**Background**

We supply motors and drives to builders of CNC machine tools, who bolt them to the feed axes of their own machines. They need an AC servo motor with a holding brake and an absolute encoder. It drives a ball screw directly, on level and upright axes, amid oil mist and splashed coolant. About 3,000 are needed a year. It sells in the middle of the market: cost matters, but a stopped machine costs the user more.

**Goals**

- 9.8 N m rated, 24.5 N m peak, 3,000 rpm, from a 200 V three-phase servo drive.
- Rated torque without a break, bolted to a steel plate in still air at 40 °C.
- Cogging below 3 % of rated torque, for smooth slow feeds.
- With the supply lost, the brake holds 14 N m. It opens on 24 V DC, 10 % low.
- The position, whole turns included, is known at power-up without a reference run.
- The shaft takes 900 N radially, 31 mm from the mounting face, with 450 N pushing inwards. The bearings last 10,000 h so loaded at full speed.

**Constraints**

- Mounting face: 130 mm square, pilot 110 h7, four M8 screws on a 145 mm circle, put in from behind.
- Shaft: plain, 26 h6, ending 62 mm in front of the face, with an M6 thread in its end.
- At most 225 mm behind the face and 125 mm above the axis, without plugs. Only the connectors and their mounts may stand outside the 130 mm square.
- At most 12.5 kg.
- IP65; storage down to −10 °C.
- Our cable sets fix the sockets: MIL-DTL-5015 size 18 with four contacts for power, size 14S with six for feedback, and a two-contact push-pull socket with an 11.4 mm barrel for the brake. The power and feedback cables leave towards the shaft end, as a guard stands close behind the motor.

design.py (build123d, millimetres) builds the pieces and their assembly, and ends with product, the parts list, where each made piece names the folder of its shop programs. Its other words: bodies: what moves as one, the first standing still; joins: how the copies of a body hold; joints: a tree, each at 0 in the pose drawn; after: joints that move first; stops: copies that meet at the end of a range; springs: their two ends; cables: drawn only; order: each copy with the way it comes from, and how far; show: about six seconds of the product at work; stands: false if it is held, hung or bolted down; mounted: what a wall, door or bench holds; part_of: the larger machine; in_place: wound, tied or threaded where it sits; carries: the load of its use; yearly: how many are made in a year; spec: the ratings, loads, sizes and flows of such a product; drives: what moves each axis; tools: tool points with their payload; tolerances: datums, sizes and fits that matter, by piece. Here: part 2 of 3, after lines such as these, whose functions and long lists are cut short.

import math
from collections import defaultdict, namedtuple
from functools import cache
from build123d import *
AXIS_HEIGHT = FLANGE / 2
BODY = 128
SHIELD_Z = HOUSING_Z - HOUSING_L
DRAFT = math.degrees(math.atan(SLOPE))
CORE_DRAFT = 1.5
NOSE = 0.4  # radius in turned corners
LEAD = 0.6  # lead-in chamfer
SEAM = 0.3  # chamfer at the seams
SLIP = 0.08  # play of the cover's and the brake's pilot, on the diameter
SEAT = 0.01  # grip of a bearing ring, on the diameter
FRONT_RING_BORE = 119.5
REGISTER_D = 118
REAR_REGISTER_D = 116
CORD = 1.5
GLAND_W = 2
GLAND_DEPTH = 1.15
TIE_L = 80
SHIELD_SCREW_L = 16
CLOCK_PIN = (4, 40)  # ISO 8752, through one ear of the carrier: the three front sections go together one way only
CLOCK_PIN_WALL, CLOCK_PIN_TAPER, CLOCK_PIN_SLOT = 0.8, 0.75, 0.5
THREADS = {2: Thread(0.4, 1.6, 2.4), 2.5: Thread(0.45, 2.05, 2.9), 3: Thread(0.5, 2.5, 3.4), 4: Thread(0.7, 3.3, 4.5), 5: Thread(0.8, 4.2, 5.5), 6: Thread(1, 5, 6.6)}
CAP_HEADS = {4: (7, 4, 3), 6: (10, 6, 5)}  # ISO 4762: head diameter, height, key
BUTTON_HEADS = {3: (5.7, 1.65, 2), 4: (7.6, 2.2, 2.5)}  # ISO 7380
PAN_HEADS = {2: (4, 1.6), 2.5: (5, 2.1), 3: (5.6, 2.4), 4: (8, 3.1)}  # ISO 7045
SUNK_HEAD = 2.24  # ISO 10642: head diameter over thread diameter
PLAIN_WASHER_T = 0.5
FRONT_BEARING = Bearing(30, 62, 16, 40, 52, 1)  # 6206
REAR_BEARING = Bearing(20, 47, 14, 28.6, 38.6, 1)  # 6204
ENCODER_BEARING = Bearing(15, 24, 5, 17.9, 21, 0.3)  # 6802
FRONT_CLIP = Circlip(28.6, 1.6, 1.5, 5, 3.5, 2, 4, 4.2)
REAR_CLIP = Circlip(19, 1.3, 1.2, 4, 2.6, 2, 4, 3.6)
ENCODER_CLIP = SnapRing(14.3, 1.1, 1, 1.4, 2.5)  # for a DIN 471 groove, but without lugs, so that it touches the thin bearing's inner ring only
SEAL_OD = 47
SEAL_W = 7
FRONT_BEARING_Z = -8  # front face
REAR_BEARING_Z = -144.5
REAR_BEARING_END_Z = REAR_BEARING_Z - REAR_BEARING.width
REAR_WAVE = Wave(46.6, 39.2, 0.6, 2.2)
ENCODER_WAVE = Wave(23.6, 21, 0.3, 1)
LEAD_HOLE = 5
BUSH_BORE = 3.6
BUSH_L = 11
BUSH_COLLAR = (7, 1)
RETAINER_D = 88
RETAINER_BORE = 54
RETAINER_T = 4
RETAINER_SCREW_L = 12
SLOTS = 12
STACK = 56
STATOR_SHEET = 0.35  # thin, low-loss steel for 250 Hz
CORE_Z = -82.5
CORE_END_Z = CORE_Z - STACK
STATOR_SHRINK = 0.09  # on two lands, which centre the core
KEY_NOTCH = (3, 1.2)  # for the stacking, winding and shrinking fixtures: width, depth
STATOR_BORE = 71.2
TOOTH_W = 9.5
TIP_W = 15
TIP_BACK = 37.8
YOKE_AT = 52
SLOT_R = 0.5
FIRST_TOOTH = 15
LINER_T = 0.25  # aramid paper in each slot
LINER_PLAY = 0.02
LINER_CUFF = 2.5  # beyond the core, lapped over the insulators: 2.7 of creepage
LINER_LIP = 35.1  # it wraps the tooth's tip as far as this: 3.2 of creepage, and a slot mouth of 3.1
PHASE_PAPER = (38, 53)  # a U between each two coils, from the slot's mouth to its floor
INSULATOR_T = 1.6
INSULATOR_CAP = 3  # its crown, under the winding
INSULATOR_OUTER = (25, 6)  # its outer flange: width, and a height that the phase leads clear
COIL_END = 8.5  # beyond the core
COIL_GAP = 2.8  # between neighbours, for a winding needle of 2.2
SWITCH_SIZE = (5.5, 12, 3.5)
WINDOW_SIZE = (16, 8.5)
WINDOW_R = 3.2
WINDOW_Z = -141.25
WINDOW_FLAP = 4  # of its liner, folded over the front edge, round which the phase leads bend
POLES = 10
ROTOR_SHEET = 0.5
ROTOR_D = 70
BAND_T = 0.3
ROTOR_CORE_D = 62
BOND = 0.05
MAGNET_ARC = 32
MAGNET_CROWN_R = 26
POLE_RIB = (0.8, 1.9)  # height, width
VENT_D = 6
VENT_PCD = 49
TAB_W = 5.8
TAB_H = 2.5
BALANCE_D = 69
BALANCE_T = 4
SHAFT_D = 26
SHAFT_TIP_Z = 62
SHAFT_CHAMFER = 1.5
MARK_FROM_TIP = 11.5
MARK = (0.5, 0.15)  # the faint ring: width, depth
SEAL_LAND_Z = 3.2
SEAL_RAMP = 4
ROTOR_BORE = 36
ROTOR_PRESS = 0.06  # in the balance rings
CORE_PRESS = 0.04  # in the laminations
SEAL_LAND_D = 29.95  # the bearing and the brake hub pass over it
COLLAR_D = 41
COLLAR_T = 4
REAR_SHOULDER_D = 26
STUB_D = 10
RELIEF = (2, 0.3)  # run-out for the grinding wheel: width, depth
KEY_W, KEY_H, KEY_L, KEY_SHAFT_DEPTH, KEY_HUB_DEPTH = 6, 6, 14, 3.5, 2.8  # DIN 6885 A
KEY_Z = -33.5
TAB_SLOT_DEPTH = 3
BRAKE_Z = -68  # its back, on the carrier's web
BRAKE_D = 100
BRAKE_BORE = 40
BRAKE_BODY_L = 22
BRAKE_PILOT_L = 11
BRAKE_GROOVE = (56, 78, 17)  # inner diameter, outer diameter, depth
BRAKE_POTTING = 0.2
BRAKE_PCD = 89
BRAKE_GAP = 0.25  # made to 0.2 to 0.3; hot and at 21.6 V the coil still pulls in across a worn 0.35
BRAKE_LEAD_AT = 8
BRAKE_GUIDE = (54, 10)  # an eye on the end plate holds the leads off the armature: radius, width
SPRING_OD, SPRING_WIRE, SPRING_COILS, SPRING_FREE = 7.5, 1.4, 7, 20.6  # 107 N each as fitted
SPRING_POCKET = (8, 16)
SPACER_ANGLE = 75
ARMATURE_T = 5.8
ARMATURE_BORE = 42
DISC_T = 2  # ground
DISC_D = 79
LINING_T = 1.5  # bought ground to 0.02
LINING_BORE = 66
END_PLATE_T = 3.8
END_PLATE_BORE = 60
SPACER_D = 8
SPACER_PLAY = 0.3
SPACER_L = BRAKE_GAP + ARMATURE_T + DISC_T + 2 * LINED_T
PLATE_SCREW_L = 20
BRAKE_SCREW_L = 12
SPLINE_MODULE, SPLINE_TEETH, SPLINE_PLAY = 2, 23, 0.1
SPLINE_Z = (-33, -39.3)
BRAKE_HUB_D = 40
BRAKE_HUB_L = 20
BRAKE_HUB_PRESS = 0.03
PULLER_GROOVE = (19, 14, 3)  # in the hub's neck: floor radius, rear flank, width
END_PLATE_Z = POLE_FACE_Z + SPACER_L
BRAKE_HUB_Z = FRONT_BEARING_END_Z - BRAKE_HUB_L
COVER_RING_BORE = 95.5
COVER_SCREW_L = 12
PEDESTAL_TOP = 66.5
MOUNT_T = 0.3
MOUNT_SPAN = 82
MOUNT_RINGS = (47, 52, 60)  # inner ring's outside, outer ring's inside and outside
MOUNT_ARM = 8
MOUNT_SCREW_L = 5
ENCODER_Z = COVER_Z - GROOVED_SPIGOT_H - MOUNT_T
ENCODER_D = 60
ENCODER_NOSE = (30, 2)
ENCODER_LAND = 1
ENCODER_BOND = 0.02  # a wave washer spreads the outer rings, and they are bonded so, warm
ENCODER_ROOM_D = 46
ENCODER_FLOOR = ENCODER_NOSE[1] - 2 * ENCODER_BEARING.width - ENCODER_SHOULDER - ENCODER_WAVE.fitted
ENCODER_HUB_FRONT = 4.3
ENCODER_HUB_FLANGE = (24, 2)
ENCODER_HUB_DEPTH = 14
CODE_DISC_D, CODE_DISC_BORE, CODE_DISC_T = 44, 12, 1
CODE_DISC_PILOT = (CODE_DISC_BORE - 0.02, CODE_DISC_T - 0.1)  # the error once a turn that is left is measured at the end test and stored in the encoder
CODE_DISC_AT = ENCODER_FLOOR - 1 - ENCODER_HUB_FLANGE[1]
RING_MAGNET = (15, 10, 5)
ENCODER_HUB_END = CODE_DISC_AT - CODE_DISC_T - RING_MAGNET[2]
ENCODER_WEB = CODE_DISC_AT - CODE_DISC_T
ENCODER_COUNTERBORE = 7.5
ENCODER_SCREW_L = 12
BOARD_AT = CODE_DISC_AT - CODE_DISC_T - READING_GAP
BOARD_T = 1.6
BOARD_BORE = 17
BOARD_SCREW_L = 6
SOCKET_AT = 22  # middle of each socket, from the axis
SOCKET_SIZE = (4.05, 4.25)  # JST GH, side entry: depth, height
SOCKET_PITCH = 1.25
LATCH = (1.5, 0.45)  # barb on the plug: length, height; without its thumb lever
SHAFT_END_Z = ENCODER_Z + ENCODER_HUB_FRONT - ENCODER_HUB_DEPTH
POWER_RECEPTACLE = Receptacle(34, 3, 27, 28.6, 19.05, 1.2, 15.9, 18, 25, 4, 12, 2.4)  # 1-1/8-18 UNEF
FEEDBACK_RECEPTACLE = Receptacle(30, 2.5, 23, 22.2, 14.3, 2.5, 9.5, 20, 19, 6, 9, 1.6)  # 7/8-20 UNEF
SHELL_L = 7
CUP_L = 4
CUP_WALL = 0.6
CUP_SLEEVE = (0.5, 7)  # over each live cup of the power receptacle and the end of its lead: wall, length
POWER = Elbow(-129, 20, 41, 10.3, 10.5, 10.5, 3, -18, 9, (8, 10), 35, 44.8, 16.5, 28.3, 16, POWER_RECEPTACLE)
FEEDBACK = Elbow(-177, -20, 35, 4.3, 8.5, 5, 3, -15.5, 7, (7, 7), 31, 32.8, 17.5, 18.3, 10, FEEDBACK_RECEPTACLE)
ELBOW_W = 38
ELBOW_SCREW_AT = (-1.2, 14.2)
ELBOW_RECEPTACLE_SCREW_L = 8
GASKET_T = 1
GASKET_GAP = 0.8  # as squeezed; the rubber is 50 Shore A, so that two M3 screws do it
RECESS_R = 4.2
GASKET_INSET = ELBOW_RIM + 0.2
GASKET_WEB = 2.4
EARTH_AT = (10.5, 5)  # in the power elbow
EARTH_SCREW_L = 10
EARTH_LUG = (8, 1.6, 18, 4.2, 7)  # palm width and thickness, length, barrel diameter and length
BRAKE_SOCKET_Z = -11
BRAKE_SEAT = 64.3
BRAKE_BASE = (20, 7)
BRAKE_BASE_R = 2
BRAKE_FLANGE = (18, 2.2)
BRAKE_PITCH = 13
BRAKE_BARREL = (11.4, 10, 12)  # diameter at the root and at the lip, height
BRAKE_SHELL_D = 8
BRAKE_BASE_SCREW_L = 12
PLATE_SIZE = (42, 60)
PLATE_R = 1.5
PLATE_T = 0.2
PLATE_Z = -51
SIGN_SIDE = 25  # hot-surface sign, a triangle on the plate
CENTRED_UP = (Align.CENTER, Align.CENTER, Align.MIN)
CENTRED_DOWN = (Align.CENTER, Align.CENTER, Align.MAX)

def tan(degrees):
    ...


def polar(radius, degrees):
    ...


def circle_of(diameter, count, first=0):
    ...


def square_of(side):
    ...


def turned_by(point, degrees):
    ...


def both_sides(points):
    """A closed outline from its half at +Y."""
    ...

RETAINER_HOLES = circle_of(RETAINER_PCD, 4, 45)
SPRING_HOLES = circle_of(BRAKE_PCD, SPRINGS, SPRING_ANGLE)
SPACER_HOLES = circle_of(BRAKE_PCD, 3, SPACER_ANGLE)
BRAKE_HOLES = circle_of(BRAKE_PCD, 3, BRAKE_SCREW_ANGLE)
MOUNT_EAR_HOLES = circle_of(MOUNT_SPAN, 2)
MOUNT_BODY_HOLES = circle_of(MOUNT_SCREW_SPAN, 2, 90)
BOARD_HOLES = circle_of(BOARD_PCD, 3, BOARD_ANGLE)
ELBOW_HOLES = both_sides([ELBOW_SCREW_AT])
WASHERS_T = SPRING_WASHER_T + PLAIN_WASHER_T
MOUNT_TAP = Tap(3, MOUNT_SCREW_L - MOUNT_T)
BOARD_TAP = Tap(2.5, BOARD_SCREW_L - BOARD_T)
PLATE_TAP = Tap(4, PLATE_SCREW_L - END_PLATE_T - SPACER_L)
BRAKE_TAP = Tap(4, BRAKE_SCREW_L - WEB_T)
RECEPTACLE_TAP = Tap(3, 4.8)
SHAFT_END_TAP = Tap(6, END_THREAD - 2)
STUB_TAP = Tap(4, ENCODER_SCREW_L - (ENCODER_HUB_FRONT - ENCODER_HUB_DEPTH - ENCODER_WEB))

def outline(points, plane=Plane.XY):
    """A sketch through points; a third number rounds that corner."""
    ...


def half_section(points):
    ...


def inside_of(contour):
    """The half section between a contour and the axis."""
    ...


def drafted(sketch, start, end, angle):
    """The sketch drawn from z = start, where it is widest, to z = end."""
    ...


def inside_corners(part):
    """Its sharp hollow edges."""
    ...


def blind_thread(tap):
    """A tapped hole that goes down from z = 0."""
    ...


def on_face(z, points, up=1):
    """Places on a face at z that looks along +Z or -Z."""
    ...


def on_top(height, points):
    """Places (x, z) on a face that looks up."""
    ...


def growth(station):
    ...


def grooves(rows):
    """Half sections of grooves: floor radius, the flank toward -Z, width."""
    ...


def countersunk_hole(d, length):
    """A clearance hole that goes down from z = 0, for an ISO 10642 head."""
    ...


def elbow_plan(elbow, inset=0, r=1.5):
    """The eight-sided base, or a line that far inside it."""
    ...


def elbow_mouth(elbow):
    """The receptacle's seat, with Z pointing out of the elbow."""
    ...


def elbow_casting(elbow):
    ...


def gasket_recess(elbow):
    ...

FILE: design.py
def machined_elbow(elbow):
    with BuildPart() as part:
        add(elbow_casting(elbow))
        split(bisect_by=Plane.XY, keep=Keep.TOP)
        split(bisect_by=Plane.YZ.offset(elbow.length / 2), keep=Keep.BOTTOM)
        with Locations((elbow.seat, 0, elbow.base)):
            Box(elbow.length, ELBOW_W, elbow.height, align=(Align.MIN, Align.CENTER, Align.MIN), mode=Mode.SUBTRACT)
        extrude(outline(gasket_recess(elbow)), amount=GASKET_GAP, dir=(0, 0, 1), mode=Mode.SUBTRACT)
        with Locations(*ELBOW_HOLES):
            Cylinder(THREADS[3].clear / 2, elbow.base, align=CENTRED_UP, mode=Mode.SUBTRACT)
        with Locations(elbow_mouth(elbow)):
            with Locations(*square_of(elbow.receptacle.pitch)):
                add(blind_thread(RECEPTACLE_TAP), mode=Mode.SUBTRACT)
    return part.part


def make_power_elbow():
    return machined_elbow(POWER)


def make_feedback_elbow():
    return machined_elbow(FEEDBACK)


def gasket_outline(elbow):
    return elbow_plan(elbow, GASKET_INSET, RECESS_R)


def gasket_opening(elbow):
    """The cable way through an elbow's gasket, with a web round each screw."""
    front, _, _, rear = elbow_plan(elbow, GASKET_INSET + GASKET_WEB)[:4]
    waist = ELBOW_SCREW_AT[1] - THREADS[3].clear / 2 - GASKET_WEB
    return both_sides([front, (front[0] - 3, waist, 1.5), (rear[0] + 4, waist, 1.5), rear])


def elbow_gasket(elbow):
    with BuildPart() as gasket:
        with BuildSketch():
            add(outline(gasket_outline(elbow)))
            add(outline(gasket_opening(elbow)), mode=Mode.SUBTRACT)
            with Locations(*ELBOW_HOLES):
                Circle(THREADS[3].clear / 2, mode=Mode.SUBTRACT)
        extrude(amount=GASKET_T)
    return gasket.part


def make_power_gasket():
    return elbow_gasket(POWER)


def make_feedback_gasket():
    return elbow_gasket(FEEDBACK)


def receptacle_flange(size, hole=0):
    with BuildSketch() as flange:
        RectangleRounded(size.flange, size.flange, (size.flange - size.pitch) / 2)
        with Locations(*square_of(size.pitch)):
            Circle(THREADS[3].clear / 2 - 0.1, mode=Mode.SUBTRACT)
        if hole:
            Circle(hole / 2, mode=Mode.SUBTRACT)
    return flange.sketch


def receptacle_pins(size):
    return circle_of(size.pin_circle, size.pins, 180 / size.pins)


def box_receptacle(size):
    """Shell, insert and contacts as one body, and the thread as ridges."""
    r, tip, pitch = size.barrel / 2, size.t + size.length, 25.4 / size.tpi
    crests = [tip - size.lip - pitch * (k + 0.35) for k in range(math.ceil(size.thread / pitch))]
    ridges = [p for z in crests for p in ((r, z), (r, z - pitch * 0.3), (r - 0.45, z - pitch * 0.65))]
    with BuildPart() as receptacle:
        extrude(receptacle_flange(size), amount=size.t)
        revolve(inside_of([(r - 2.2, size.t), (r - 2.2, tip), (r - 0.85, tip), (r - 0.45, tip - 0.4), (r - 0.45, tip - size.lip), *ridges, (r - 0.45, size.t), (size.shell / 2, size.t), (size.shell / 2, -SHELL_L)]), Axis.Z)
        with Locations((0, r - 2.2, size.t)):  # polarising key
            Box(2, 2.4, size.length - 1.5, align=CENTRED_UP)
        with Locations(*on_face(-SHELL_L - CUP_L, receptacle_pins(size))):  # pins with their solder cups
            Cylinder(size.pin_d / 2, SHELL_L + CUP_L + tip - 3, align=CENTRED_UP)
            Cylinder(size.pin_d / 2 + CUP_WALL, CUP_L, align=CENTRED_UP)
    return receptacle.part


def make_power_receptacle():
    return box_receptacle(POWER_RECEPTACLE)


def make_feedback_receptacle():
    return box_receptacle(FEEDBACK_RECEPTACLE)


def make_cup_sleeve():
    """As stretched over its cup."""
    (wall, length), cup = CUP_SLEEVE, POWER_RECEPTACLE.pin_d + 2 * CUP_WALL
    return ring(cup + 2 * wall, cup, length)


def flange_gasket(size):
    with BuildPart() as gasket:
        extrude(receptacle_flange(size, size.shell + 0.5), amount=GASKET_T)
    return gasket.part


def make_power_flange_gasket():
    return flange_gasket(POWER_RECEPTACLE)


def make_feedback_flange_gasket():
    return flange_gasket(FEEDBACK_RECEPTACLE)


BRAKE_BASE_BORE = BRAKE_SHELL_D + 0.2
BRAKE_BASE_GLAND_D = BRAKE_SHELL_D + 2 * GLAND_W


def make_brake_connector_base():
    side, height = BRAKE_BASE
    with BuildPart() as base:
        with BuildSketch():
            RectangleRounded(side, side, BRAKE_BASE_R)
            Circle(BRAKE_BASE_BORE / 2, mode=Mode.SUBTRACT)
            with Locations(*square_of(BRAKE_PITCH)):
                Circle(THREADS[2].clear / 2, mode=Mode.SUBTRACT)
        extrude(amount=height)
        chamfer(base.faces().sort_by(Axis.Z)[-1].outer_wire().edges(), LEAD)
        with Locations((0, 0, 0), (0, 0, height)):  # steps for the O-rings
            Cylinder(BRAKE_BASE_GLAND_D / 2, 2 * GLAND_DEPTH, mode=Mode.SUBTRACT)
    return base.part


def make_brake_receptacle():
    (side, t), (root, lip, height) = BRAKE_FLANGE, BRAKE_BARREL
    tip = t + height
    with BuildPart() as receptacle:
        with BuildSketch():
            RectangleRounded(side, side, (side - BRAKE_PITCH) / 2)
            with Locations(*square_of(BRAKE_PITCH)):
                Circle(THREADS[2].clear / 2, mode=Mode.SUBTRACT)
        extrude(amount=t)
        revolve(inside_of([(lip / 2 - 1.2, t + 3), (lip / 2 - 1.2, tip), (lip / 2 - 0.4, tip), (lip / 2, tip - 0.5), (lip / 2, tip - 1.4), (lip / 2 - 0.3, tip - 1.7), (lip / 2 + 0.3, tip - 2.6),
                           (root / 2, t), (BRAKE_SHELL_D / 2, t), (BRAKE_SHELL_D / 2, 0.2 - BRAKE_BASE[1])]), Axis.Z)
        with Locations(*on_face(-BRAKE_BASE[1] - 2, circle_of(3, 2, 90))):
            Cylinder(0.6, BRAKE_BASE[1] + tip, align=CENTRED_UP)
    return receptacle.part


def make_earth_terminal():
    palm, t, length, tube, barrel = EARTH_LUG
    end = length - palm / 2
    with BuildPart() as lug:
        with BuildSketch():
            Circle(palm / 2)
            Polygon((0, -palm / 2), (end - barrel + 1, -tube / 2 + 0.6), (end - barrel + 1, tube / 2 - 0.6), (0, palm / 2), align=None)
            Circle(4.3 / 2, mode=Mode.SUBTRACT)
        extrude(amount=t)
        with BuildSketch(Plane.YZ.offset(end - barrel)):
            with Locations((0, tube / 2 + 0.05)):
                Circle(tube / 2)
        extrude(amount=barrel)
    return lug.part


def make_lead_bush():
    """It goes down from z = 0, the underside of its collar."""
    (collar, t), r = BUSH_COLLAR, (LEAD_HOLE - BOND) / 2
    with BuildPart() as bush:
        revolve(half_section([(BUSH_BORE / 2, t, NOSE), (collar / 2, t), (collar / 2, 0), (r, 0), (r, -BUSH_L), (BUSH_BORE / 2, -BUSH_L, NOSE)]), Axis.Z)
    return bush.part


def make_rating_plate():
    with BuildPart() as plate:
        with BuildSketch():
            RectangleRounded(*PLATE_SIZE, PLATE_R)
        extrude(amount=PLATE_T)
    return plate.part


def make_hot_surface_sign():
    with BuildPart() as sign:
        extrude(outline([(*polar(SIGN_SIDE / math.sqrt(3), angle), PLATE_R) for angle in (60, 180, 300)]), amount=PLATE_T, dir=(0, 0, 1))
    return sign.part


# ---------------------------------------------------------------- stator

STATOR_D = REGISTER_D + STATOR_SHRINK


def slot_side(flank):
    """A slot's outline from its side along the tooth on +X."""
    return [*flank, *[turned_by((p[0], -p[1], *p[2:]), 360 / SLOTS) for p in reversed(flank[:-1])]]


def slot_wall(inset=0):
    """From behind the tooth's tip to the middle of the slot's floor."""
    tip, side, yoke = TIP_BACK + inset, TOOTH_W / 2 + inset, YOKE_AT - inset
    return [(tip, side, SLOT_R - inset), (yoke, side, SLOT_R - inset), (yoke, yoke * tan(180 / SLOTS), 2 - inset)]


def slot_outline():
    """The slot that follows the tooth on +X, run out into the bore."""
    return slot_side([(STATOR_BORE / 2 - 4, TIP_W / 2), (TIP_BACK, TIP_W / 2, SLOT_R), *slot_wall()])


def key_notch():
    """Behind the tooth on +Y."""
    half, floor, beyond = KEY_NOTCH[0] / 2, STATOR_D / 2 - KEY_NOTCH[1], STATOR_D / 2 + SLOT_R
    return [(-half, floor, SLOT_R), (half, floor, SLOT_R), (half, beyond, SLOT_R), (-half, beyond, SLOT_R)]


def make_stator_lamination():
    slot = outline(slot_outline())
    with BuildPart() as lamination:
        with BuildSketch():
            Circle(STATOR_D / 2)
            Circle(STATOR_BORE / 2, mode=Mode.SUBTRACT)
            with PolarLocations(0, SLOTS):
                add(slot, mode=Mode.SUBTRACT)
            add(outline(key_notch()), mode=Mode.SUBTRACT)
        extrude(amount=STATOR_SHEET)
    return lamination.part


def make_slot_liner():
    """For the slot that follows the tooth on +X; z = 0 is the middle of the core."""
    lip = lambda inset: [(LINER_LIP, TIP_W / 2 + inset), (TIP_BACK + inset, TIP_W / 2 + inset, SLOT_R + inset)]
    back, face = [slot_side([*lip(inset), *slot_wall(inset)]) for inset in (LINER_PLAY, LINER_PLAY + LINER_T)]
    with BuildPart() as liner:
        extrude(outline(back + face[::-1]), amount=STACK / 2 + LINER_CUFF, both=True)
    return liner.part


def make_phase_paper():
    """It parts two coils and closes their slot, which lies on +X; z = 0 is the middle of the core."""
    (mouth, floor), width = PHASE_PAPER, COIL_GAP * math.cos(math.pi / SLOTS) - 2 * LINER_PLAY
    with BuildPart() as paper:
        with BuildSketch():
            with Locations((floor, 0)):
                SlotOverall(2 * (floor - mouth), width)
                SlotOverall(2 * (floor - mouth - LINER_T), width - 2 * LINER_T, mode=Mode.SUBTRACT)
                Rectangle(floor, 2 * width, align=(Align.MIN, Align.CENTER), mode=Mode.SUBTRACT)
        extrude(amount=STACK / 2 + COIL_END - 1, both=True)
    return paper.part


def make_window_liner():
    """A collar of the same paper between the phase leads and the window's edges; z = 0 is the top of the housing."""
    width, length = WINDOW_SIZE
    with BuildPart() as liner:
        with BuildSketch():
            for inset, mode in ((LINER_PLAY, Mode.ADD), (LINER_PLAY + LINER_T, Mode.SUBTRACT)):
                RectangleRounded(length - 2 * inset, width - 2 * inset, WINDOW_R - inset, mode=mode)
        extrude(amount=-BODY / 4)
        with Locations((0, -POWER.side, -BODY / 2)):
            Cylinder(REAR_REGISTER_D / 2 - SEAM, 2 * length, rotation=(0, 90, 0), mode=Mode.SUBTRACT)
        with Locations((CORE_END_Z - WINDOW_Z - SEAM, -POWER.side, -BODY / 2)):  # its front ends above the core
            Cylinder(STATOR_D / 2 + SEAM, length, rotation=(0, 90, 0), align=CENTRED_UP, mode=Mode.SUBTRACT)
        edge, end, top = length / 2 - LINER_PLAY, length / 2 + WINDOW_FLAP, LINER_PLAY + LINER_T
        flap = [(edge, 0), (edge, LINER_PLAY), (end, LINER_PLAY), (end, top), (edge - LINER_T, top, LINER_T), (edge - LINER_T, 0)]
        extrude(outline(flap, Plane.XZ), amount=width / 2 - WINDOW_R, both=True)
    return liner.part


def make_tooth_insulator():
    """The end cap of the tooth on +X; z = 0 lies on the core's end face."""
    t = INSULATOR_T
    crown = [(-TOOTH_W / 2, 0), (TOOTH_W / 2, 0), (TOOTH_W / 2 - 0.05, INSULATOR_CAP, 1), (0.05 - TOOTH_W / 2, INSULATOR_CAP, 1)]
    with BuildPart() as insulator:
        for x, width, height in ((TIP_BACK - t, TIP_W, COIL_END), (YOKE_AT, *INSULATOR_OUTER)):
            add(drafted(outline(both_sides([(x + t, width / 2, SLOT_R), (x, width / 2)])), 0, height, CORE_DRAFT))
        extrude(outline(crown, Plane.YZ.offset(TIP_BACK - t / 2)), amount=YOKE_AT - TIP_BACK + t, dir=(1, 0, 0))
        fillet(inside_corners(insulator.part), NOSE)
    return insulator.part


def make_stator_coil():
    """The turns round the tooth on +X, as one body, simplified; z = 0 is the middle of the core."""
    paper = LINER_T + 2 * LINER_PLAY
    a, b = TIP_BACK + paper, YOKE_AT - paper
    with BuildPart() as coil:
        for x in (a, b):
            with BuildSketch(Plane.YZ.offset(x)):
                RectangleRounded(2 * x * tan(180 / SLOTS) - COIL_GAP, STACK + 2 * COIL_END, 5.5)
        loft(ruled=True)
        with BuildSketch(Plane.YZ.offset(a)):
            RectangleRounded(TOOTH_W + 2 * paper, STACK + 2 * INSULATOR_CAP, INSULATOR_CAP - LINER_CUFF)
        extrude(amount=b - a, mode=Mode.SUBTRACT)
    return coil.part


def make_thermal_switch():
    with BuildPart() as switch:
        Box(*SWITCH_SIZE, align=CENTRED_DOWN)
        fillet(switch.edges().filter_by(Axis.Y), 1)
    return switch.part


# ---------------------------------------------------------------- rotor

COLLAR_END_Z = CORE_Z + BALANCE_T
SEAT_END_Z = CORE_END_Z - BALANCE_T - 1.2
REAR_JOURNAL_END_Z = REAR_BEARING_END_Z - 3.5
TAB_SLOT = (CORE_Z + 1, SEAT_END_Z - 1)  # its closed and its open end
JOURNAL_R = (FRONT_BEARING.bore + SEAT) / 2
ROTOR_SEAT_R = (ROTOR_BORE + ROTOR_PRESS) / 2
REAR_JOURNAL_R = (REAR_BEARING.bore + SEAT) / 2
STUB_R = (STUB_D - SEAT) / 2


def shaft_front(stock=0):
    """From the tip to the collar; stock is left on the ground diameters."""
    r, neck = SHAFT_D / 2 + stock, ROTOR_BORE / 2
    return [(r - SHAFT_CHAMFER - stock, SHAFT_TIP_Z), (r, SHAFT_TIP_Z - SHAFT_CHAMFER - stock), (r, SEAL_LAND_Z + SEAL_RAMP), (SEAL_LAND_D / 2 + stock, SEAL_LAND_Z),
            (SEAL_LAND_D / 2 + stock, FRONT_BEARING_Z + FRONT_CLIP.slot), (JOURNAL_R + stock, FRONT_BEARING_Z), (JOURNAL_R + stock, BRAKE_HUB_Z),
            (neck - SEAM, BRAKE_HUB_Z), (neck, BRAKE_HUB_Z - SEAM), (neck, COLLAR_END_Z + COLLAR_T, NOSE), (COLLAR_D / 2 - SEAM, COLLAR_END_Z + COLLAR_T), (COLLAR_D / 2, COLLAR_END_Z + COLLAR_T - SEAM)]


def shaft_rear(stock=0):
    """From the encoder stub to the collar."""
    step = lambda r, z: [(r - LEAD, z), (r + stock, z + LEAD + stock)]
    return [*step(STUB_R, SHAFT_END_Z), (STUB_R + stock, REAR_JOURNAL_END_Z), *step(REAR_JOURNAL_R, REAR_JOURNAL_END_Z), (REAR_JOURNAL_R + stock, REAR_BEARING_Z),
            (REAR_SHOULDER_D / 2, REAR_BEARING_Z), (REAR_SHOULDER_D / 2, SEAT_END_Z, NOSE), *step(ROTOR_SEAT_R, SEAT_END_Z), (ROTOR_SEAT_R + stock, COLLAR_END_Z), (COLLAR_D / 2, COLLAR_END_Z)]


# Grooves: floor radius, rear flank, width
SHAFT_FRONT_GROOVES = [(SHAFT_D / 2 - MARK[1], SHAFT_TIP_Z - MARK_FROM_TIP, MARK[0]), (FRONT_CLIP.groove / 2, FRONT_BEARING_Z, FRONT_CLIP.slot), (FRONT_BEARING.bore / 2 - RELIEF[1], BRAKE_HUB_Z, RELIEF[0])]
SHAFT_REAR_GROOVES = [(STUB_D / 2 - RELIEF[1], REAR_JOURNAL_END_Z - RELIEF[0], RELIEF[0]), (REAR_CLIP.groove / 2, REAR_BEARING_END_Z - REAR_CLIP.slot, REAR_CLIP.slot),
                      (REAR_BEARING.bore / 2 - RELIEF[1], REAR_BEARING_Z - RELIEF[0], RELIEF[0]), (ROTOR_BORE / 2 - RELIEF[1], COLLAR_END_Z - RELIEF[0], RELIEF[0])]
CROWN_AT = ROTOR_D / 2 - BAND_T - MAGNET_CROWN_R  # centre of a magnet's outer face
CENTRE_D, STUB_CENTRE_D = 8, 5.5  # 60 degree centres round the end holes


def make_shaft():
    with BuildPart() as shaft:
        revolve(inside_of(shaft_front() + shaft_rear()[::-1]), Axis.Z)
        revolve(grooves(SHAFT_FRONT_GROOVES + SHAFT_REAR_GROOVES), Axis.Z, mode=Mode.SUBTRACT)
        for z, way, tap, centre in ((SHAFT_TIP_Z, 1, SHAFT_END_TAP, CENTRE_D), (SHAFT_END_Z, -1, STUB_TAP, STUB_CENTRE_D)):
            with Locations(*on_face(z, [(0, 0)], way)):
                add(blind_thread(tap), mode=Mode.SUBTRACT)
                Cone(1, centre / 2, (centre / 2 - 1) / tan(30), align=CENTRED_DOWN, mode=Mode.SUBTRACT)
        with BuildSketch(*on_top(FRONT_BEARING.bore / 2 - KEY_SHAFT_DEPTH, [(0, KEY_Z)])):
            SlotOverall(KEY_L, KEY_W, rotation=90)
        with BuildSketch(*on_top(ROTOR_BORE / 2 - TAB_SLOT_DEPTH, [(0, sum(TAB_SLOT) / 2)])):  # for the tabs of the laminations
            SlotCenterToCenter(TAB_SLOT[0] - TAB_SLOT[1], KEY_W, rotation=90)
        extrude(amount=KEY_H, mode=Mode.SUBTRACT)
    return shaft.part


def make_rotor_lamination():
    with BuildPart() as lamination:
        with BuildSketch():
            Circle(ROTOR_CORE_D / 2)
            with PolarLocations(ROTOR_CORE_D / 2, POLES, 180 / POLES):  # ribs that space the magnets
                RectangleRounded(2 * POLE_RIB[0], POLE_RIB[1], 0.3)
            with PolarLocations(VENT_PCD / 2, POLES):
                Circle(VENT_D / 2, mode=Mode.SUBTRACT)
            Circle(ROTOR_SEAT_R - CORE_PRESS / 2, mode=Mode.SUBTRACT)
            with Locations((0, ROTOR_BORE / 2 - TAB_H)):
                RectangleRounded(TAB_W, TAB_H + 1, 0.5, align=(Align.CENTER, Align.MIN))
        extrude(amount=ROTOR_SHEET)
    return lamination.part


def make_rotor_magnet():
    with BuildPart() as magnet:
        with BuildSketch():
            with Locations((CROWN_AT, 0)):
                Circle(MAGNET_CROWN_R)
            Circle(ROTOR_CORE_D / 2 + BOND, mode=Mode.SUBTRACT)
            Polygon((0, 0), polar(ROTOR_D, -MAGNET_ARC / 2), polar(ROTOR_D, MAGNET_ARC / 2), align=None, mode=Mode.INTERSECT)
        extrude(amount=STACK)
    return magnet.part


def ring(outside, bore, height, edge=0):
    with BuildPart() as part:
        with BuildSketch():
            Circle(outside / 2)
            Circle(bore / 2, mode=Mode.SUBTRACT)
        extrude(amount=height)
        if edge:
            chamfer(part.edges().filter_by(GeomType.CIRCLE), edge)
    return part.part


def make_magnet_band():
    """The tape, and the resin that fills it out between the crowns, as one body."""
    with BuildPart() as band:
        with BuildSketch():
            Circle(ROTOR_D / 2)
            with PolarLocations(CROWN_AT, POLES):
                Circle(MAGNET_CROWN_R, mode=Mode.SUBTRACT)
        extrude(amount=STACK)
    return band.part


def make_balance_ring():
    return ring(BALANCE_D, ROTOR_BORE, BALANCE_T, SEAM)


def make_key():
    with BuildPart() as key:
        with BuildSketch():
            SlotOverall(KEY_L, KEY_W)
        extrude(amount=KEY_H)
        chamfer(key.faces().filter_by(Axis.Z).edges(), SEAM)
    return key.part


def make_bearing_retainer():
    with BuildPart() as retainer:
        add(ring(RETAINER_D, RETAINER_BORE, RETAINER_T))
        with Locations(*on_face(0, RETAINER_HOLES, -1)):
            add(countersunk_hole(4, RETAINER_T), mode=Mode.SUBTRACT)
    return retainer.part


# ---------------------------------------------------------------- brake

BRAKE_R = (BRAKE_D - SLIP) / 2
BRAKE_OUTSIDE = [(BRAKE_R - LEAD, 0), (BRAKE_R, LEAD), (BRAKE_R, BRAKE_PILOT_L), (BRAKE_R - NOSE, BRAKE_PILOT_L + NOSE), (BRAKE_R - NOSE, BRAKE_BODY_L - SEAM), (BRAKE_R - NOSE - SEAM, BRAKE_BODY_L)]
SPRING_L = SPRING_POCKET[1] + BRAKE_GAP
SPLINE_TIP_R = SPLINE_MODULE * (SPLINE_TEETH + 2) / 2 - 0.6  # topped
SPLINE_ROOT_R = SPLINE_MODULE * (SPLINE_TEETH - 2.5) / 2
BRAKE_HUB_R = JOURNAL_R - BRAKE_HUB_PRESS / 2
SPLINE_AT = [z - BRAKE_HUB_Z for z in SPLINE_Z]
BRAKE_HUB_OUTSIDE = [(BRAKE_HUB_D / 2 - SEAM, 0), (BRAKE_HUB_D / 2, SEAM), (BRAKE_HUB_D / 2, SPLINE_AT[1], NOSE), (SPLINE_TIP_R - LEAD, SPLINE_AT[1]), (SPLINE_TIP_R, SPLINE_AT[1] + LEAD),
                     (SPLINE_TIP_R, SPLINE_AT[0] - LEAD), (SPLINE_TIP_R - LEAD, SPLINE_AT[0]), (BRAKE_HUB_D / 2, SPLINE_AT[0], NOSE), (BRAKE_HUB_D / 2, BRAKE_HUB_L - SEAM), (BRAKE_HUB_D / 2 - SEAM, BRAKE_HUB_L)]


def make_brake_body():
    inner, outer, depth = BRAKE_GROOVE
    with BuildPart() as body:
        revolve(inside_of(BRAKE_OUTSIDE), Axis.Z)
        Cylinder(BRAKE_BORE / 2, BRAKE_BODY_L, align=CENTRED_UP, mode=Mode.SUBTRACT)
        with BuildSketch(Plane.XY.offset(BRAKE_BODY_L)):
            Circle(outer / 2)
            Circle(inner / 2, mode=Mode.SUBTRACT)
        extrude(amount=-depth, mode=Mode.SUBTRACT)
        with Locations(*on_face(BRAKE_BODY_L, SPRING_HOLES)):
            Cylinder(SPRING_POCKET[0] / 2, SPRING_POCKET[1], align=CENTRED_DOWN, mode=Mode.SUBTRACT)
        with Locations(*on_face(BRAKE_BODY_L, SPACER_HOLES)):
            add(blind_thread(PLATE_TAP), mode=Mode.SUBTRACT)
        with Locations(*on_face(0, BRAKE_HOLES, -1)):
            add(blind_thread(BRAKE_TAP), mode=Mode.SUBTRACT)
        with Locations(*on_top(BRAKE_D / 2, [(0, BRAKE_LEAD_AT)])):
            Cylinder(LEAD_HOLE / 2, (BRAKE_D - outer) / 2 + 1, align=CENTRED_DOWN, mode=Mode.SUBTRACT)
    return body.part


def make_brake_coil():
    """Winding and potting as one body."""
    inner, outer, depth = BRAKE_GROOVE
    return ring(outer - BRAKE_POTTING, inner + BRAKE_POTTING, depth - 1, SEAM)


def make_brake_spring():
    return ring(SPRING_OD, SPRING_OD - 2 * SPRING_WIRE, SPRING_L)


def make_brake_armature():
    with BuildPart() as armature:
        with BuildSketch() as plan:
            Circle(BRAKE_D / 2)
            with PolarLocations(BRAKE_D / 2, 3, SPACER_ANGLE):  # it slides on the spacers, which take its torque
                SlotCenterToCenter(BRAKE_D - BRAKE_PCD, SPACER_D + SPACER_PLAY, mode=Mode.SUBTRACT)
            fillet(plan.vertices().filter_by(lambda v: abs(Vector(v).length - BRAKE_D / 2) < 0.01 and abs(v.Y) > 0.01), 1)
            Circle(ARMATURE_BORE / 2, mode=Mode.SUBTRACT)
        extrude(amount=ARMATURE_T)
    return armature.part


def make_brake_end_plate():
    radius, width = BRAKE_GUIDE
    with BuildPart() as plate:
        with BuildSketch() as plan:
            Circle(BRAKE_D / 2)
            with Locations((0, radius - width / 2)):
                SlotCenterToCenter(width, width, rotation=90)
            fillet(plan.vertices().filter_by(lambda v: BRAKE_D / 2 - width < v.Y < BRAKE_D / 2), 2)
            with Locations((0, radius)):
                Circle(LEAD_HOLE / 2, mode=Mode.SUBTRACT)
            Circle(END_PLATE_BORE / 2, mode=Mode.SUBTRACT)
            with Locations(*SPACER_HOLES):
                Circle(THREADS[4].clear / 2, mode=Mode.SUBTRACT)
        extrude(amount=END_PLATE_T)
    return plate.part


def spline_outline(root, tip, thicker, root_r=0):
    """Involute teeth of 20 degrees between two radii, one of them on +X."""
    pitch_r = SPLINE_MODULE * SPLINE_TEETH / 2
    base = pitch_r * math.cos(math.radians(20))
    involute = lambda r: math.tan(a := math.acos(min(base / r, 1))) - a
    half = lambda r: math.degrees((math.pi * SPLINE_MODULE / 2 + thicker) / (2 * pitch_r) + involute(pitch_r) - involute(r))
    start = max(base, root)
    radii = (start, (start + tip) / 2, tip)
    with BuildSketch() as teeth:
        with BuildLine():
            for k in range(SPLINE_TEETH):
                middle, following = 360 * k / SPLINE_TEETH, 360 * (k + 1) / SPLINE_TEETH
                for side in (-1, 1):
                    ThreePointArc(*[polar(r, middle + side * half(r)) for r in radii])
                    if root < start:
                        Line(polar(root, middle + side * half(start)), polar(start, middle + side * half(start)))
                ThreePointArc(*[polar(tip, middle + side * half(tip)) for side in (-1, 0, 1)])
                ThreePointArc(polar(root, middle + half(start)), polar(root, (middle + following) / 2), polar(root, following - half(start)))
        make_face()
        if root_r:
            fillet(teeth.vertices().filter_by(lambda v: Vector(v).length < root + 0.01), root_r)
    return teeth.sketch


def make_brake_hub():
    with BuildPart() as gaps:
        with BuildSketch(Plane.XY.offset(SPLINE_AT[1])):
            Circle(SPLINE_TIP_R + 1)
            add(spline_outline(SPLINE_ROOT_R, SPLINE_TIP_R + 0.3, -SPLINE_PLAY, 0.3 * SPLINE_MODULE), mode=Mode.SUBTRACT)
        extrude(amount=SPLINE_AT[0] - SPLINE_AT[1])
    with BuildPart() as hub:
        revolve(inside_of(BRAKE_HUB_OUTSIDE), Axis.Z)
        add(gaps.part, mode=Mode.SUBTRACT)
        revolve(grooves([PULLER_GROOVE]), Axis.Z, mode=Mode.SUBTRACT)
        r = BRAKE_HUB_R
        revolve(inside_of([(r + LEAD, 0), (r, LEAD), (r, BRAKE_HUB_L - LEAD), (r + LEAD, BRAKE_HUB_L)]), Axis.Z, mode=Mode.SUBTRACT)
        Box(r + KEY_HUB_DEPTH, KEY_W, BRAKE_HUB_L, align=(Align.MIN, Align.CENTER, Align.MIN), mode=Mode.SUBTRACT)
    return hub.part


def make_brake_disc():
    with BuildPart() as disc:
        with BuildSketch():
            Circle(DISC_D / 2)
            add(spline_outline(SPLINE_MODULE * SPLINE_TEETH / 2 - 1.3, SPLINE_TIP_R + 0.3, SPLINE_PLAY), mode=Mode.SUBTRACT)
        extrude(amount=DISC_T)
    return disc.part


def make_brake_lining():
    return ring(DISC_D, LINING_BORE, LINING_T)


def make_brake_spacer():
    return ring(SPACER_D, THREADS[4].clear, SPACER_L)


# ---------------------------------------------------------------- encoder

ENCODER_SEAT_R = (ENCODER_BEARING.od + ENCODER_BOND) / 2
ENCODER_RIB = (ENCODER_NOSE[1] - ENCODER_BEARING.width - ENCODER_WAVE.fitted, ENCODER_FLOOR + ENCODER_BEARING.width)  # the shoulder between the bearings
ENCODER_BODY_OUTSIDE = [(ENCODER_NOSE[0] / 2 - SEAM, ENCODER_NOSE[1]), (ENCODER_NOSE[0] / 2, ENCODER_NOSE[1] - SEAM), (ENCODER_NOSE[0] / 2, 0, 0.2), (MOUNT_RINGS[0] / 2, 0), (MOUNT_RINGS[0] / 2 + ENCODER_LAND, -ENCODER_LAND),
                        (ENCODER_D / 2 - SEAM, -ENCODER_LAND), (ENCODER_D / 2, -ENCODER_LAND - SEAM), (ENCODER_D / 2, BOARD_AT)]
ENCODER_BODY_ROOM = [(ENCODER_ROOM_D / 2, BOARD_AT), (ENCODER_ROOM_D / 2, ENCODER_FLOOR, 0.2), (ENCODER_SEAT_R + SEAM, ENCODER_FLOOR), (ENCODER_SEAT_R, ENCODER_FLOOR + SEAM), (ENCODER_SEAT_R, ENCODER_RIB[1], 0.2),
                     (ENCODER_BEARING.outer / 2, ENCODER_RIB[1]), (ENCODER_BEARING.outer / 2, ENCODER_RIB[0])]
ENCODER_BODY_SEAT = [(ENCODER_SEAT_R + SEAM, ENCODER_NOSE[1]), (ENCODER_SEAT_R, ENCODER_NOSE[1] - SEAM), (ENCODER_SEAT_R, ENCODER_RIB[0], 0.2)]
ENCODER_JOURNAL_R = (ENCODER_BEARING.bore + SEAT / 2) / 2
ENCODER_HUB_FRONT_SIDE = [(ENCODER_JOURNAL_R - SEAM, ENCODER_HUB_FRONT), (ENCODER_JOURNAL_R, ENCODER_HUB_FRONT - SEAM), (ENCODER_JOURNAL_R, ENCODER_FLOOR, 0.2), (ENCODER_BEARING.inner / 2 - 0.2, ENCODER_FLOOR),
                          (ENCODER_BEARING.inner / 2 - 0.2, ENCODER_FLOOR - 1, 0.2), (ENCODER_HUB_FLANGE[0] / 2, ENCODER_FLOOR - 1)]
MAGNET_SEAT_R, DISC_SEAT_R, DISC_SEAT_END = (RING_MAGNET[1] - BOND) / 2, CODE_DISC_PILOT[0] / 2, CODE_DISC_AT - CODE_DISC_PILOT[1]

ENCODER_HUB_REAR_SIDE = [(MAGNET_SEAT_R - SEAM, ENCODER_HUB_END), (MAGNET_SEAT_R, ENCODER_HUB_END + SEAM), (MAGNET_SEAT_R, DISC_SEAT_END, 0.2), (DISC_SEAT_R - 0.2, DISC_SEAT_END), (DISC_SEAT_R, DISC_SEAT_END + 0.2),
                         (DISC_SEAT_R, CODE_DISC_AT, 0.2), (ENCODER_HUB_FLANGE[0] / 2, CODE_DISC_AT)]
ENCODER_HUB_BORE = [(STUB_D / 2 + SEAM, ENCODER_HUB_FRONT), (STUB_D / 2, ENCODER_HUB_FRONT - SEAM), (STUB_D / 2, ENCODER_HUB_FRONT - ENCODER_HUB_DEPTH, 0.2), (THREADS[4].clear / 2, ENCODER_HUB_FRONT - ENCODER_HUB_DEPTH)]
ENCODER_HUB_GROOVE = (ENCODER_CLIP.groove / 2, ENCODER_NOSE[1], ENCODER_CLIP.slot)


def make_encoder_body():
    with BuildPart() as body:
        revolve(half_section(ENCODER_BODY_OUTSIDE + ENCODER_BODY_ROOM + ENCODER_BODY_SEAT[::-1]), Axis.Z)
        with Locations(*on_face(0, MOUNT_BODY_HOLES)):
            add(blind_thread(MOUNT_TAP), mode=Mode.SUBTRACT)
        with Locations(*on_face(BOARD_AT, BOARD_HOLES, -1)):
            add(blind_thread(BOARD_TAP), mode=Mode.SUBTRACT)
    return body.part


def make_encoder_hub():
    with BuildPart() as hub:
        revolve(inside_of(ENCODER_HUB_FRONT_SIDE + ENCODER_HUB_REAR_SIDE[::-1]), Axis.Z)
        revolve(grooves([ENCODER_HUB_GROOVE]), Axis.Z, mode=Mode.SUBTRACT)
        revolve(inside_of([*ENCODER_HUB_BORE, (THREADS[4].clear / 2, ENCODER_WEB), (ENCODER_COUNTERBORE / 2, ENCODER_WEB), (ENCODER_COUNTERBORE / 2, ENCODER_HUB_END)]), Axis.Z, mode=Mode.SUBTRACT)
    return hub.part


def make_encoder_mount():
    """Two rings joined by two opposite bridges: stiff in rotation, soft in every other way."""
    inner, gap, outer = MOUNT_RINGS
    with BuildPart() as mount:
        with BuildSketch():
            Circle(outer / 2)
            SlotCenterToCenter(MOUNT_SPAN, MOUNT_ARM)
            for middle in (0, 180):
                sweep = 180 - 2 * math.degrees((MOUNT_ARM + (gap - inner) / 2) / 2 / ((inner + gap) / 4))
                SlotArc(Edge.make_circle((inner + gap) / 4, start_angle=middle - sweep / 2, end_angle=middle + sweep / 2), (gap - inner) / 2, mode=Mode.SUBTRACT)
            Circle(ENCODER_NOSE[0] / 2 + 0.25, mode=Mode.SUBTRACT)
            with Locations(*MOUNT_EAR_HOLES, *MOUNT_BODY_HOLES):
                Circle(THREADS[3].clear / 2, mode=Mode.SUBTRACT)
        extrude(amount=MOUNT_T)
    return mount.part


def make_code_disc():
    return ring(CODE_DISC_D, CODE_DISC_BORE, CODE_DISC_T, 0.15)


def make_turn_magnet():
    return ring(*RING_MAGNET, SEAM)


def make_encoder_board():
    with BuildPart() as board:
        with BuildSketch():
            Circle(ENCODER_D / 2)
            Circle(BOARD_BORE / 2, mode=Mode.SUBTRACT)
            with Locations(*BOARD_HOLES):
                Circle(2.7 / 2, mode=Mode.SUBTRACT)
        extrude(amount=BOARD_T)
    return board.part


def plug_size(ways):
    return (ways + 1) * SOCKET_PITCH, 5.5, 2.8


def board_socket(ways):
    """It opens toward +Y."""
    width, _, height = plug_size(ways)
    with BuildPart() as socket:
        Box(width + 2, *SOCKET_SIZE, align=CENTRED_UP)
        with Locations((0, -1, 0.7)):
            Box(width, SOCKET_SIZE[0], height, align=(Align.CENTER, Align.MIN, Align.MIN), mode=Mode.SUBTRACT)
            with Locations((0, 0, height)):  # keyway
                Box(1.2, SOCKET_SIZE[0], 0.4, align=(Align.CENTER, Align.MIN, Align.MIN), mode=Mode.SUBTRACT)
                Box(1.2, LATCH[0] + 0.05, 1, align=(Align.CENTER, Align.MIN, Align.MIN), mode=Mode.SUBTRACT)
    return socket.part


def board_plug(ways):
    width, length, height = plug_size(ways)
    with BuildPart() as plug:
        with Locations((0, -1, 0.7)):
            Box(width, length, height, align=(Align.CENTER, Align.MIN, Align.MIN))
            with Locations((0, 0, height)):  # key
                Box(1, length, 0.3, align=(Align.CENTER, Align.MIN, Align.MIN))
        key = 0.7 + height + 0.3
        extrude(outline([(-1, key), (LATCH[0] - 1, key), (LATCH[0] - 1, key + LATCH[1])], Plane.YZ), amount=0.5, both=True)
    return plug.part


def make_feedback_socket():
    return board_socket(6)


def make_feedback_plug():
    return board_plug(6)


def make_thermal_socket():
    return board_socket(2)


def make_thermal_plug():
    return board_plug(2)


# ---------------------------------------------------------------- standard parts

def ball_track(size, play=0):
    """The ring that the balls sweep."""
    with BuildPart() as track:
        with Locations((0, 0, size.width / 2)):
            Torus((size.inner + size.outer) / 4, 0.14 * (size.od - size.bore) + play)
    return track.part


def bearing_inner(size):
    r, e, w = size.bore / 2, size.edge, size.width
    with BuildPart() as inner:
        revolve(half_section([(r, 0, e), (size.inner / 2, 0), (size.inner / 2, w), (r, w, e)]), Axis.Z)
        add(ball_track(size, 0.05), mode=Mode.SUBTRACT)
    return inner.part


def bearing_outer(size):
    """The outer ring, with the balls and both seals as one body."""
    r, e, w, lip, land = size.od / 2, size.edge, size.width, size.inner / 2 + 0.05, size.outer / 2
    with BuildPart() as outer:
        revolve(half_section([(lip, 0.3), (land, 0.3), (land, 0), (r, 0, e), (r, w, e), (land, w), (land, w - 0.3), (lip, w - 0.3)]), Axis.Z)
        add(ball_track(size))
    return outer.part


def circlip(size):
    inner, across = size.groove / 2, (size.gap + size.wide) / 2
    with BuildPart() as clip:
        with BuildSketch():
            with Locations((0, 0.2 * size.back)):
                Circle(inner + 0.8 * size.back)
            with Locations((-across, -0.6 * inner), (across, -0.6 * inner)):
                Rectangle(size.wide, inner + size.lug, align=(Align.CENTER, Align.MAX))
            Circle(inner + size.lug, mode=Mode.INTERSECT)
            Circle(inner, mode=Mode.SUBTRACT)
            Rectangle(size.gap, inner + 2 * size.lug, align=(Align.CENTER, Align.MAX), mode=Mode.SUBTRACT)
            down = math.sqrt((inner + size.lug - size.hole) ** 2 - across ** 2)
            with Locations((-across, -down), (across, -down)):
                Circle(size.hole / 2, mode=Mode.SUBTRACT)
        extrude(amount=size.t)
    return clip.part


def make_shaft_seal():
    r, h, w = FRONT_BEARING.bore / 2, (SEAL_OD - FRONT_BEARING.bore) / 2, SEAL_W
    case = [(0.93, 0), (1, 0.1), (1, 0.9), (0.93, 1), (0.76, 1), (0.72, 0.95), (0.72, 0.28)]
    lips = [(0.3, 0.28), (0.25, 0.42), (0.3, 0.56), (0.4, 0.62), (0.4, 0.72), (0.3, 0.78), (0.36, 0.88), (0.23, 0.95), (0, 0.72), (0.205, 0.28), (0.2, 0.18), (0, 0.1), (0, 0.04), (0.22, 0)]
    with BuildPart() as seal:
        revolve(half_section([*[(r + a * h, b * w) for a, b in case], *[(r + a * w, b * w) for a, b in lips]]), Axis.Z)
    return seal.part


def wave_washer(size):
    wave = (size.fitted - size.t) / 2
    edge = lambda d: Edge.make_spline([(*polar(d / 2, a), wave + wave * math.cos(math.radians(3 * a))) for a in range(0, 360, 10)], periodic=True)
    with BuildPart() as washer:
        extrude(Face.make_surface_from_curves(edge(size.bore), edge(size.od)), amount=size.t, dir=(0, 0, 1))
    return washer.part


def make_wave_washer():
    return wave_washer(REAR_WAVE)


def make_encoder_wave_washer():
    return wave_washer(ENCODER_WAVE)


def make_clocking_pin():
    (d, length), wall, taper = CLOCK_PIN, CLOCK_PIN_WALL, CLOCK_PIN_TAPER
    with BuildPart() as spring_pin:
        revolve(half_section([(d / 2 - wall, 0), ((d - wall) / 2, 0), (d / 2, -taper), (d / 2, taper - length), ((d - wall) / 2, -length), (d / 2 - wall, -length)]), Axis.Z)
        Box(CLOCK_PIN_SLOT, d, length, align=(Align.CENTER, Align.MAX, Align.MAX), mode=Mode.SUBTRACT)
    return spring_pin.part


def o_ring(bore):
    with BuildPart() as seal:
        Torus((bore + CORD) / 2, CORD / 2)
    return seal.part


def shank(d, length):
    return [(d / 2, 0), (d / 2, 0.12 * d - length), (0.38 * d, -length)]


def socket_screw(contour, key, depth):
    with BuildPart() as screw:
        revolve(inside_of(contour), Axis.Z)
        with BuildSketch(Plane.XY.offset(contour[0][1])):
            RegularPolygon(key / 2, 6, major_radius=False)
        extrude(amount=-depth, mode=Mode.SUBTRACT)
    return screw.part


def cap_screw(d, length):
    head, height, key = CAP_HEADS[d]
    return socket_screw([(0.45 * head, height), (head / 2, 0.9 * height), (head / 2, 0), *shank(d, length)], key, 0.55 * height)


def button_screw(d, length):
    head, height, key = BUTTON_HEADS[d]
    return socket_screw([(0.62 * key, height), (0.42 * head, 0.55 * height), (head / 2, 0.15 * height), (head / 2, 0), *shank(d, length)], key, 0.6 * height)


def countersunk_screw(d, length):
    return socket_screw([(SUNK_HEAD * d / 2, 0), (d / 2, (1 - SUNK_HEAD) * d / 2), *shank(d, length)[1:]], 0.6 * d, 0.44 * d)


def pan_screw(d, length, washers=False):
    """With washers: a spring washer and a plain one, captive under the head."""
    head, height = PAN_HEADS[d]
    seat = WASHERS_T * washers
    under = [(head / 2 - 0.4, seat), (head / 2 - 0.4, PLAIN_WASHER_T), (d + 0.4, PLAIN_WASHER_T), (d + 0.4, 0)] * washers
    with BuildPart() as screw:
        revolve(inside_of([(0.2 * head, seat + height), (head / 2, seat + height, 0.5 * height), (head / 2, seat), *under, *shank(d, length - seat)]), Axis.Z)
        with Locations((0, 0, seat + height)):
            with PolarLocations(0, 2, angular_range=180):
                Box(0.5 * head, 0.18 * d, 0.55 * height, align=CENTRED_DOWN, mode=Mode.SUBTRACT)
    return screw.part


def make_front_bearing_inner_ring():
    return bearing_inner(FRONT_BEARING)


def make_front_bearing_outer_ring():
    return bearing_outer(FRONT_BEARING)


def make_rear_bearing_inner_ring():
    return bearing_inner(REAR_BEARING)


def make_rear_bearing_outer_ring():
    return bearing_outer(REAR_BEARING)


def make_encoder_bearing_inner_ring():
    return bearing_inner(ENCODER_BEARING)


def make_encoder_bearing_outer_ring():
    return bearing_outer(ENCODER_BEARING)


def make_front_circlip():
    return circlip(FRONT_CLIP)


def make_rear_circlip():
    return circlip(REAR_CLIP)


def make_encoder_circlip():
    groove, _, t, wide, gap = ENCODER_CLIP
    with BuildPart() as clip:
        add(ring(groove + 2 * wide, groove, t))
        Box(gap, groove, t, align=(Align.CENTER, Align.MAX, Align.MIN), mode=Mode.SUBTRACT)
    return clip.part


def make_front_o_ring():
    return o_ring(FRONT_RING_BORE)


def make_joint_o_ring():
    return o_ring(REGISTER_D)


def make_shield_o_ring():
    return o_ring(REAR_REGISTER_D)


def make_cover_o_ring():
    return o_ring(COVER_RING_BORE)


def make_base_o_ring():
    return o_ring(BRAKE_SHELL_D)


def make_tie_bolt():
    return cap_screw(6, TIE_L)


def make_retainer_screw():
    return countersunk_screw(4, RETAINER_SCREW_L)


def make_cover_screw():
    return cap_screw(4, COVER_SCREW_L)


def make_encoder_screw():
    return cap_screw(4, ENCODER_SCREW_L)


def make_shield_screw():
    return countersunk_screw(5, SHIELD_SCREW_L)


def make_brake_screw():
    return countersunk_screw(4, BRAKE_SCREW_L)


def make_end_plate_screw():
    return button_screw(4, PLATE_SCREW_L)


def make_mount_screw():
    return button_screw(3, MOUNT_SCREW_L)


def make_board_screw():
    return pan_screw(2.5, BOARD_SCREW_L)


def make_receptacle_screw():
    return pan_screw(3, ELBOW_RECEPTACLE_SCREW_L)


def make_base_screw():
    return pan_screw(2, BRAKE_BASE_SCREW_L)


def make_power_elbow_screw():
    return pan_screw(3, POWER.screw_l, washers=True)


def make_feedback_elbow_screw():
    return pan_screw(3, FEEDBACK.screw_l, washers=True)


def make_earth_screw():
    return pan_screw(4, EARTH_SCREW_L, washers=True)


# ---------------------------------------------------------------- places

MOTOR = Location(Plane((0, 0, AXIS_HEIGHT), x_dir=(0, 1, 0), z_dir=(1, 0, 0)))
REVERSED = Rot(0, 180, 0)


def at(z, angle=0):
    return MOTOR * Location((0, 0, z), (0, 0, angle))


def each(places):
    return [MOTOR * place for place in places]


def spot(x, y, z):
    """A point of the motor in the product's frame."""
    return [z, x, y + AXIS_HEIGHT]


POWER_PLACE = Pos(spot(POWER.side, BODY / 2, POWER.station))
FEEDBACK_PLACE = Pos(spot(FEEDBACK.side, PEDESTAL_TOP, FEEDBACK.station))
POWER_MOUTH = POWER_PLACE * elbow_mouth(POWER) * Pos(0, 0, GASKET_GAP)
FEEDBACK_MOUTH = FEEDBACK_PLACE * elbow_mouth(FEEDBACK) * Pos(0, 0, GASKET_GAP)
GASKET_BELOW = Pos(0, 0, -(GASKET_GAP + GASKET_T) / 2)
GASKET_INSIDE = Pos(0, 0, GASKET_GAP) * GASKET_BELOW
EARTH_PLACE = POWER_PLACE * Location((*EARTH_AT, 0), (0, 0, 180))
BRAKE_BASE_PLACE = Pos(spot(0, BRAKE_SEAT, BRAKE_SOCKET_Z))
BOARD_PLACE = at(ENCODER_Z + BOARD_AT) * REVERSED
FEEDBACK_SOCKET_PLACE = BOARD_PLACE * Pos(0, SOCKET_AT, BOARD_T)
THERMAL_SOCKET_PLACE = BOARD_PLACE * Rot(0, 0, -90) * Pos(0, SOCKET_AT, BOARD_T)
PLATE_PLACE = Location(spot(0, BODY / 2 + growth(PLATE_Z), PLATE_Z), (0, -DRAFT, 0))
TOOTH_ANGLES = [FIRST_TOOTH + 360 * k / SLOTS for k in range(SLOTS)]


# ---------------------------------------------------------------- wiring

def wire(d, finish, corners):
    """A lead along corners (x, y, station), each bent on a little over three diameters."""
    points = [Vector(spot(*corner)) for corner in corners]
    ways = [(b - a).normalized() for a, b in zip(points, points[1:])]
    through = [(points[0], ways[0])]
    for corner, before, after in zip(points[1:], ways, ways[1:]):
        reach = max(3.3 * d * tan(before.get_angle(after) / 2), 1)
        through += [(corner - before * reach, before), (corner + after * reach, after)]
    through.append((points[-1], ways[-1]))
    return {"d": d, "finish": finish, "through": [["frame", list(point), list(way)] for point, way in through]}


def round_about(radius, degrees, z):
    return (*polar(radius, degrees), z)


COIL_BACK_Z = CORE_END_Z - COIL_END
JUMPER_Z = SHIELD_Z - 4.5
PHASE_COLOURS = ("red plastic", "white plastic", "black plastic")
PHASE_LEAD_D, LINK_D = 2.2, 1.8  # 2 mm2 in thin-wall ETFE; the winding wire in a sleeve
PHASE_TEETH = (15, 75, 105)  # where the leads join the first paths
STAR_TEETH = ((-45, -15, 45), (135, 165, 225))  # the paths' ends meet in two stars


def contacts(elbow, foot):
    """Ends of a receptacle's solder cups."""
    z = elbow.station + elbow.seat + GASKET_GAP - SHELL_L - CUP_L
    return [(elbow.side + x, foot + elbow.centre + y, z) for x, y in receptacle_pins(elbow.receptacle)]


def winding_links():
    """A phase has two paths half a turn apart; a path is two neighbouring coils, wound against each other."""
    def link(colour, radius, start, end, z):
        steps = round(abs(end - start) / 15)
        return wire(LINK_D, colour, [round_about(radius, start + (end - start) * k / steps, z if 0 < k < steps else COIL_BACK_Z) for k in range(steps + 1)])

    links = []
    for start, radius, colour in zip(PHASE_TEETH, (42.5, 45, 47.5), PHASE_COLOURS):
        links.append(link(colour, radius, start - 3, start - 177, JUMPER_Z))
    for first in TOOTH_ANGLES[1::2]:
        links.append(link("yellow silicone", 39.5, first + 3, first + 27, COIL_BACK_Z - 3))
    for teeth in STAR_TEETH:
        links += [link("yellow silicone", 50.3, start + 3, end - 3, COIL_BACK_Z - 3) for start, end in zip(teeth, teeth[1:])]
    return links


def power_wiring():
    """The leads lie folded in the elbow, so that the receptacle comes out until its cups are 10 clear of the mouth."""
    earth, w, v, u = contacts(POWER, BODY / 2)
    inside = lambda points: [(POWER.side + y, BODY / 2 + z, POWER.station + x) for x, y, z in points]
    to_window = [[(43.5, 15, 0), (39, 27, -4.5), (27.5, 44.5, -3), (21.5, 52, 3)], [(8.5, 40, 0), (14, 45.5, -9.5), (18, 54, 3.5)], [(-9.5, 49, 0), (3.5, 50.5, -10), (14.5, 52.5, 4)]]
    folds = [[(-12.5, 1, 2), (11, 0, 1.5), (9.5, -1.5, 19.5), (-14, -0.5, 10), (-11, 0.5, 37), (2, 4, 24)],
             [(-11.5, -1.5, 2.5), (10.5, -3, 1), (10.5, -4, 18.5), (-15, -3, 11.5), (-11, -1.5, 37), (2, -4, 24)],
             [(-15, -3, 5), (9.5, -5.5, 0.5), (8, -6.5, 17.5), (-8.5, -4.5, 17), (-10, -5, 32.5)]]
    leads = [wire(PHASE_LEAD_D, colour, [*[(x, y, COIL_BACK_Z + z) for x, y, z in run], *inside(fold), cup]) for run, fold, cup, colour in zip(to_window, folds, (u, v, w), PHASE_COLOURS)]
    x, y, z = EARTH_AT[0] - EARTH_LUG[2] + EARTH_LUG[0] / 2, EARTH_AT[1], EARTH_LUG[3] / 2
    return [*leads, wire(PHASE_LEAD_D, "green plastic", [*inside([(x, y, z), (x - 7, y, z), (-13.5, 1.5, 32.5)]), earth])]


def brake_wiring():
    """Through the eye on the end plate, and with a bight to one side, so that the receptacle lifts out for soldering."""
    z, eye, leads = BRAKE_Z + BRAKE_LEAD_AT, BRAKE_GUIDE[0], []
    for side in (-1, 1):
        x, level, turn = 0.8 * side, eye - 2.5 - side, END_PLATE_Z + END_PLATE_T + 7 + side
        leads.append(wire(1.5, "blue silicone", [(x, BRAKE_GROOVE[1] / 2, z), (x, eye, z), (x, eye, turn), (-20, level, turn), (-20, level, BRAKE_SOCKET_Z), (1.5 * side, level, BRAKE_SOCKET_Z),
                                                 (1.5 * side, BRAKE_SEAT - 2, BRAKE_SOCKET_Z)]))
    return leads
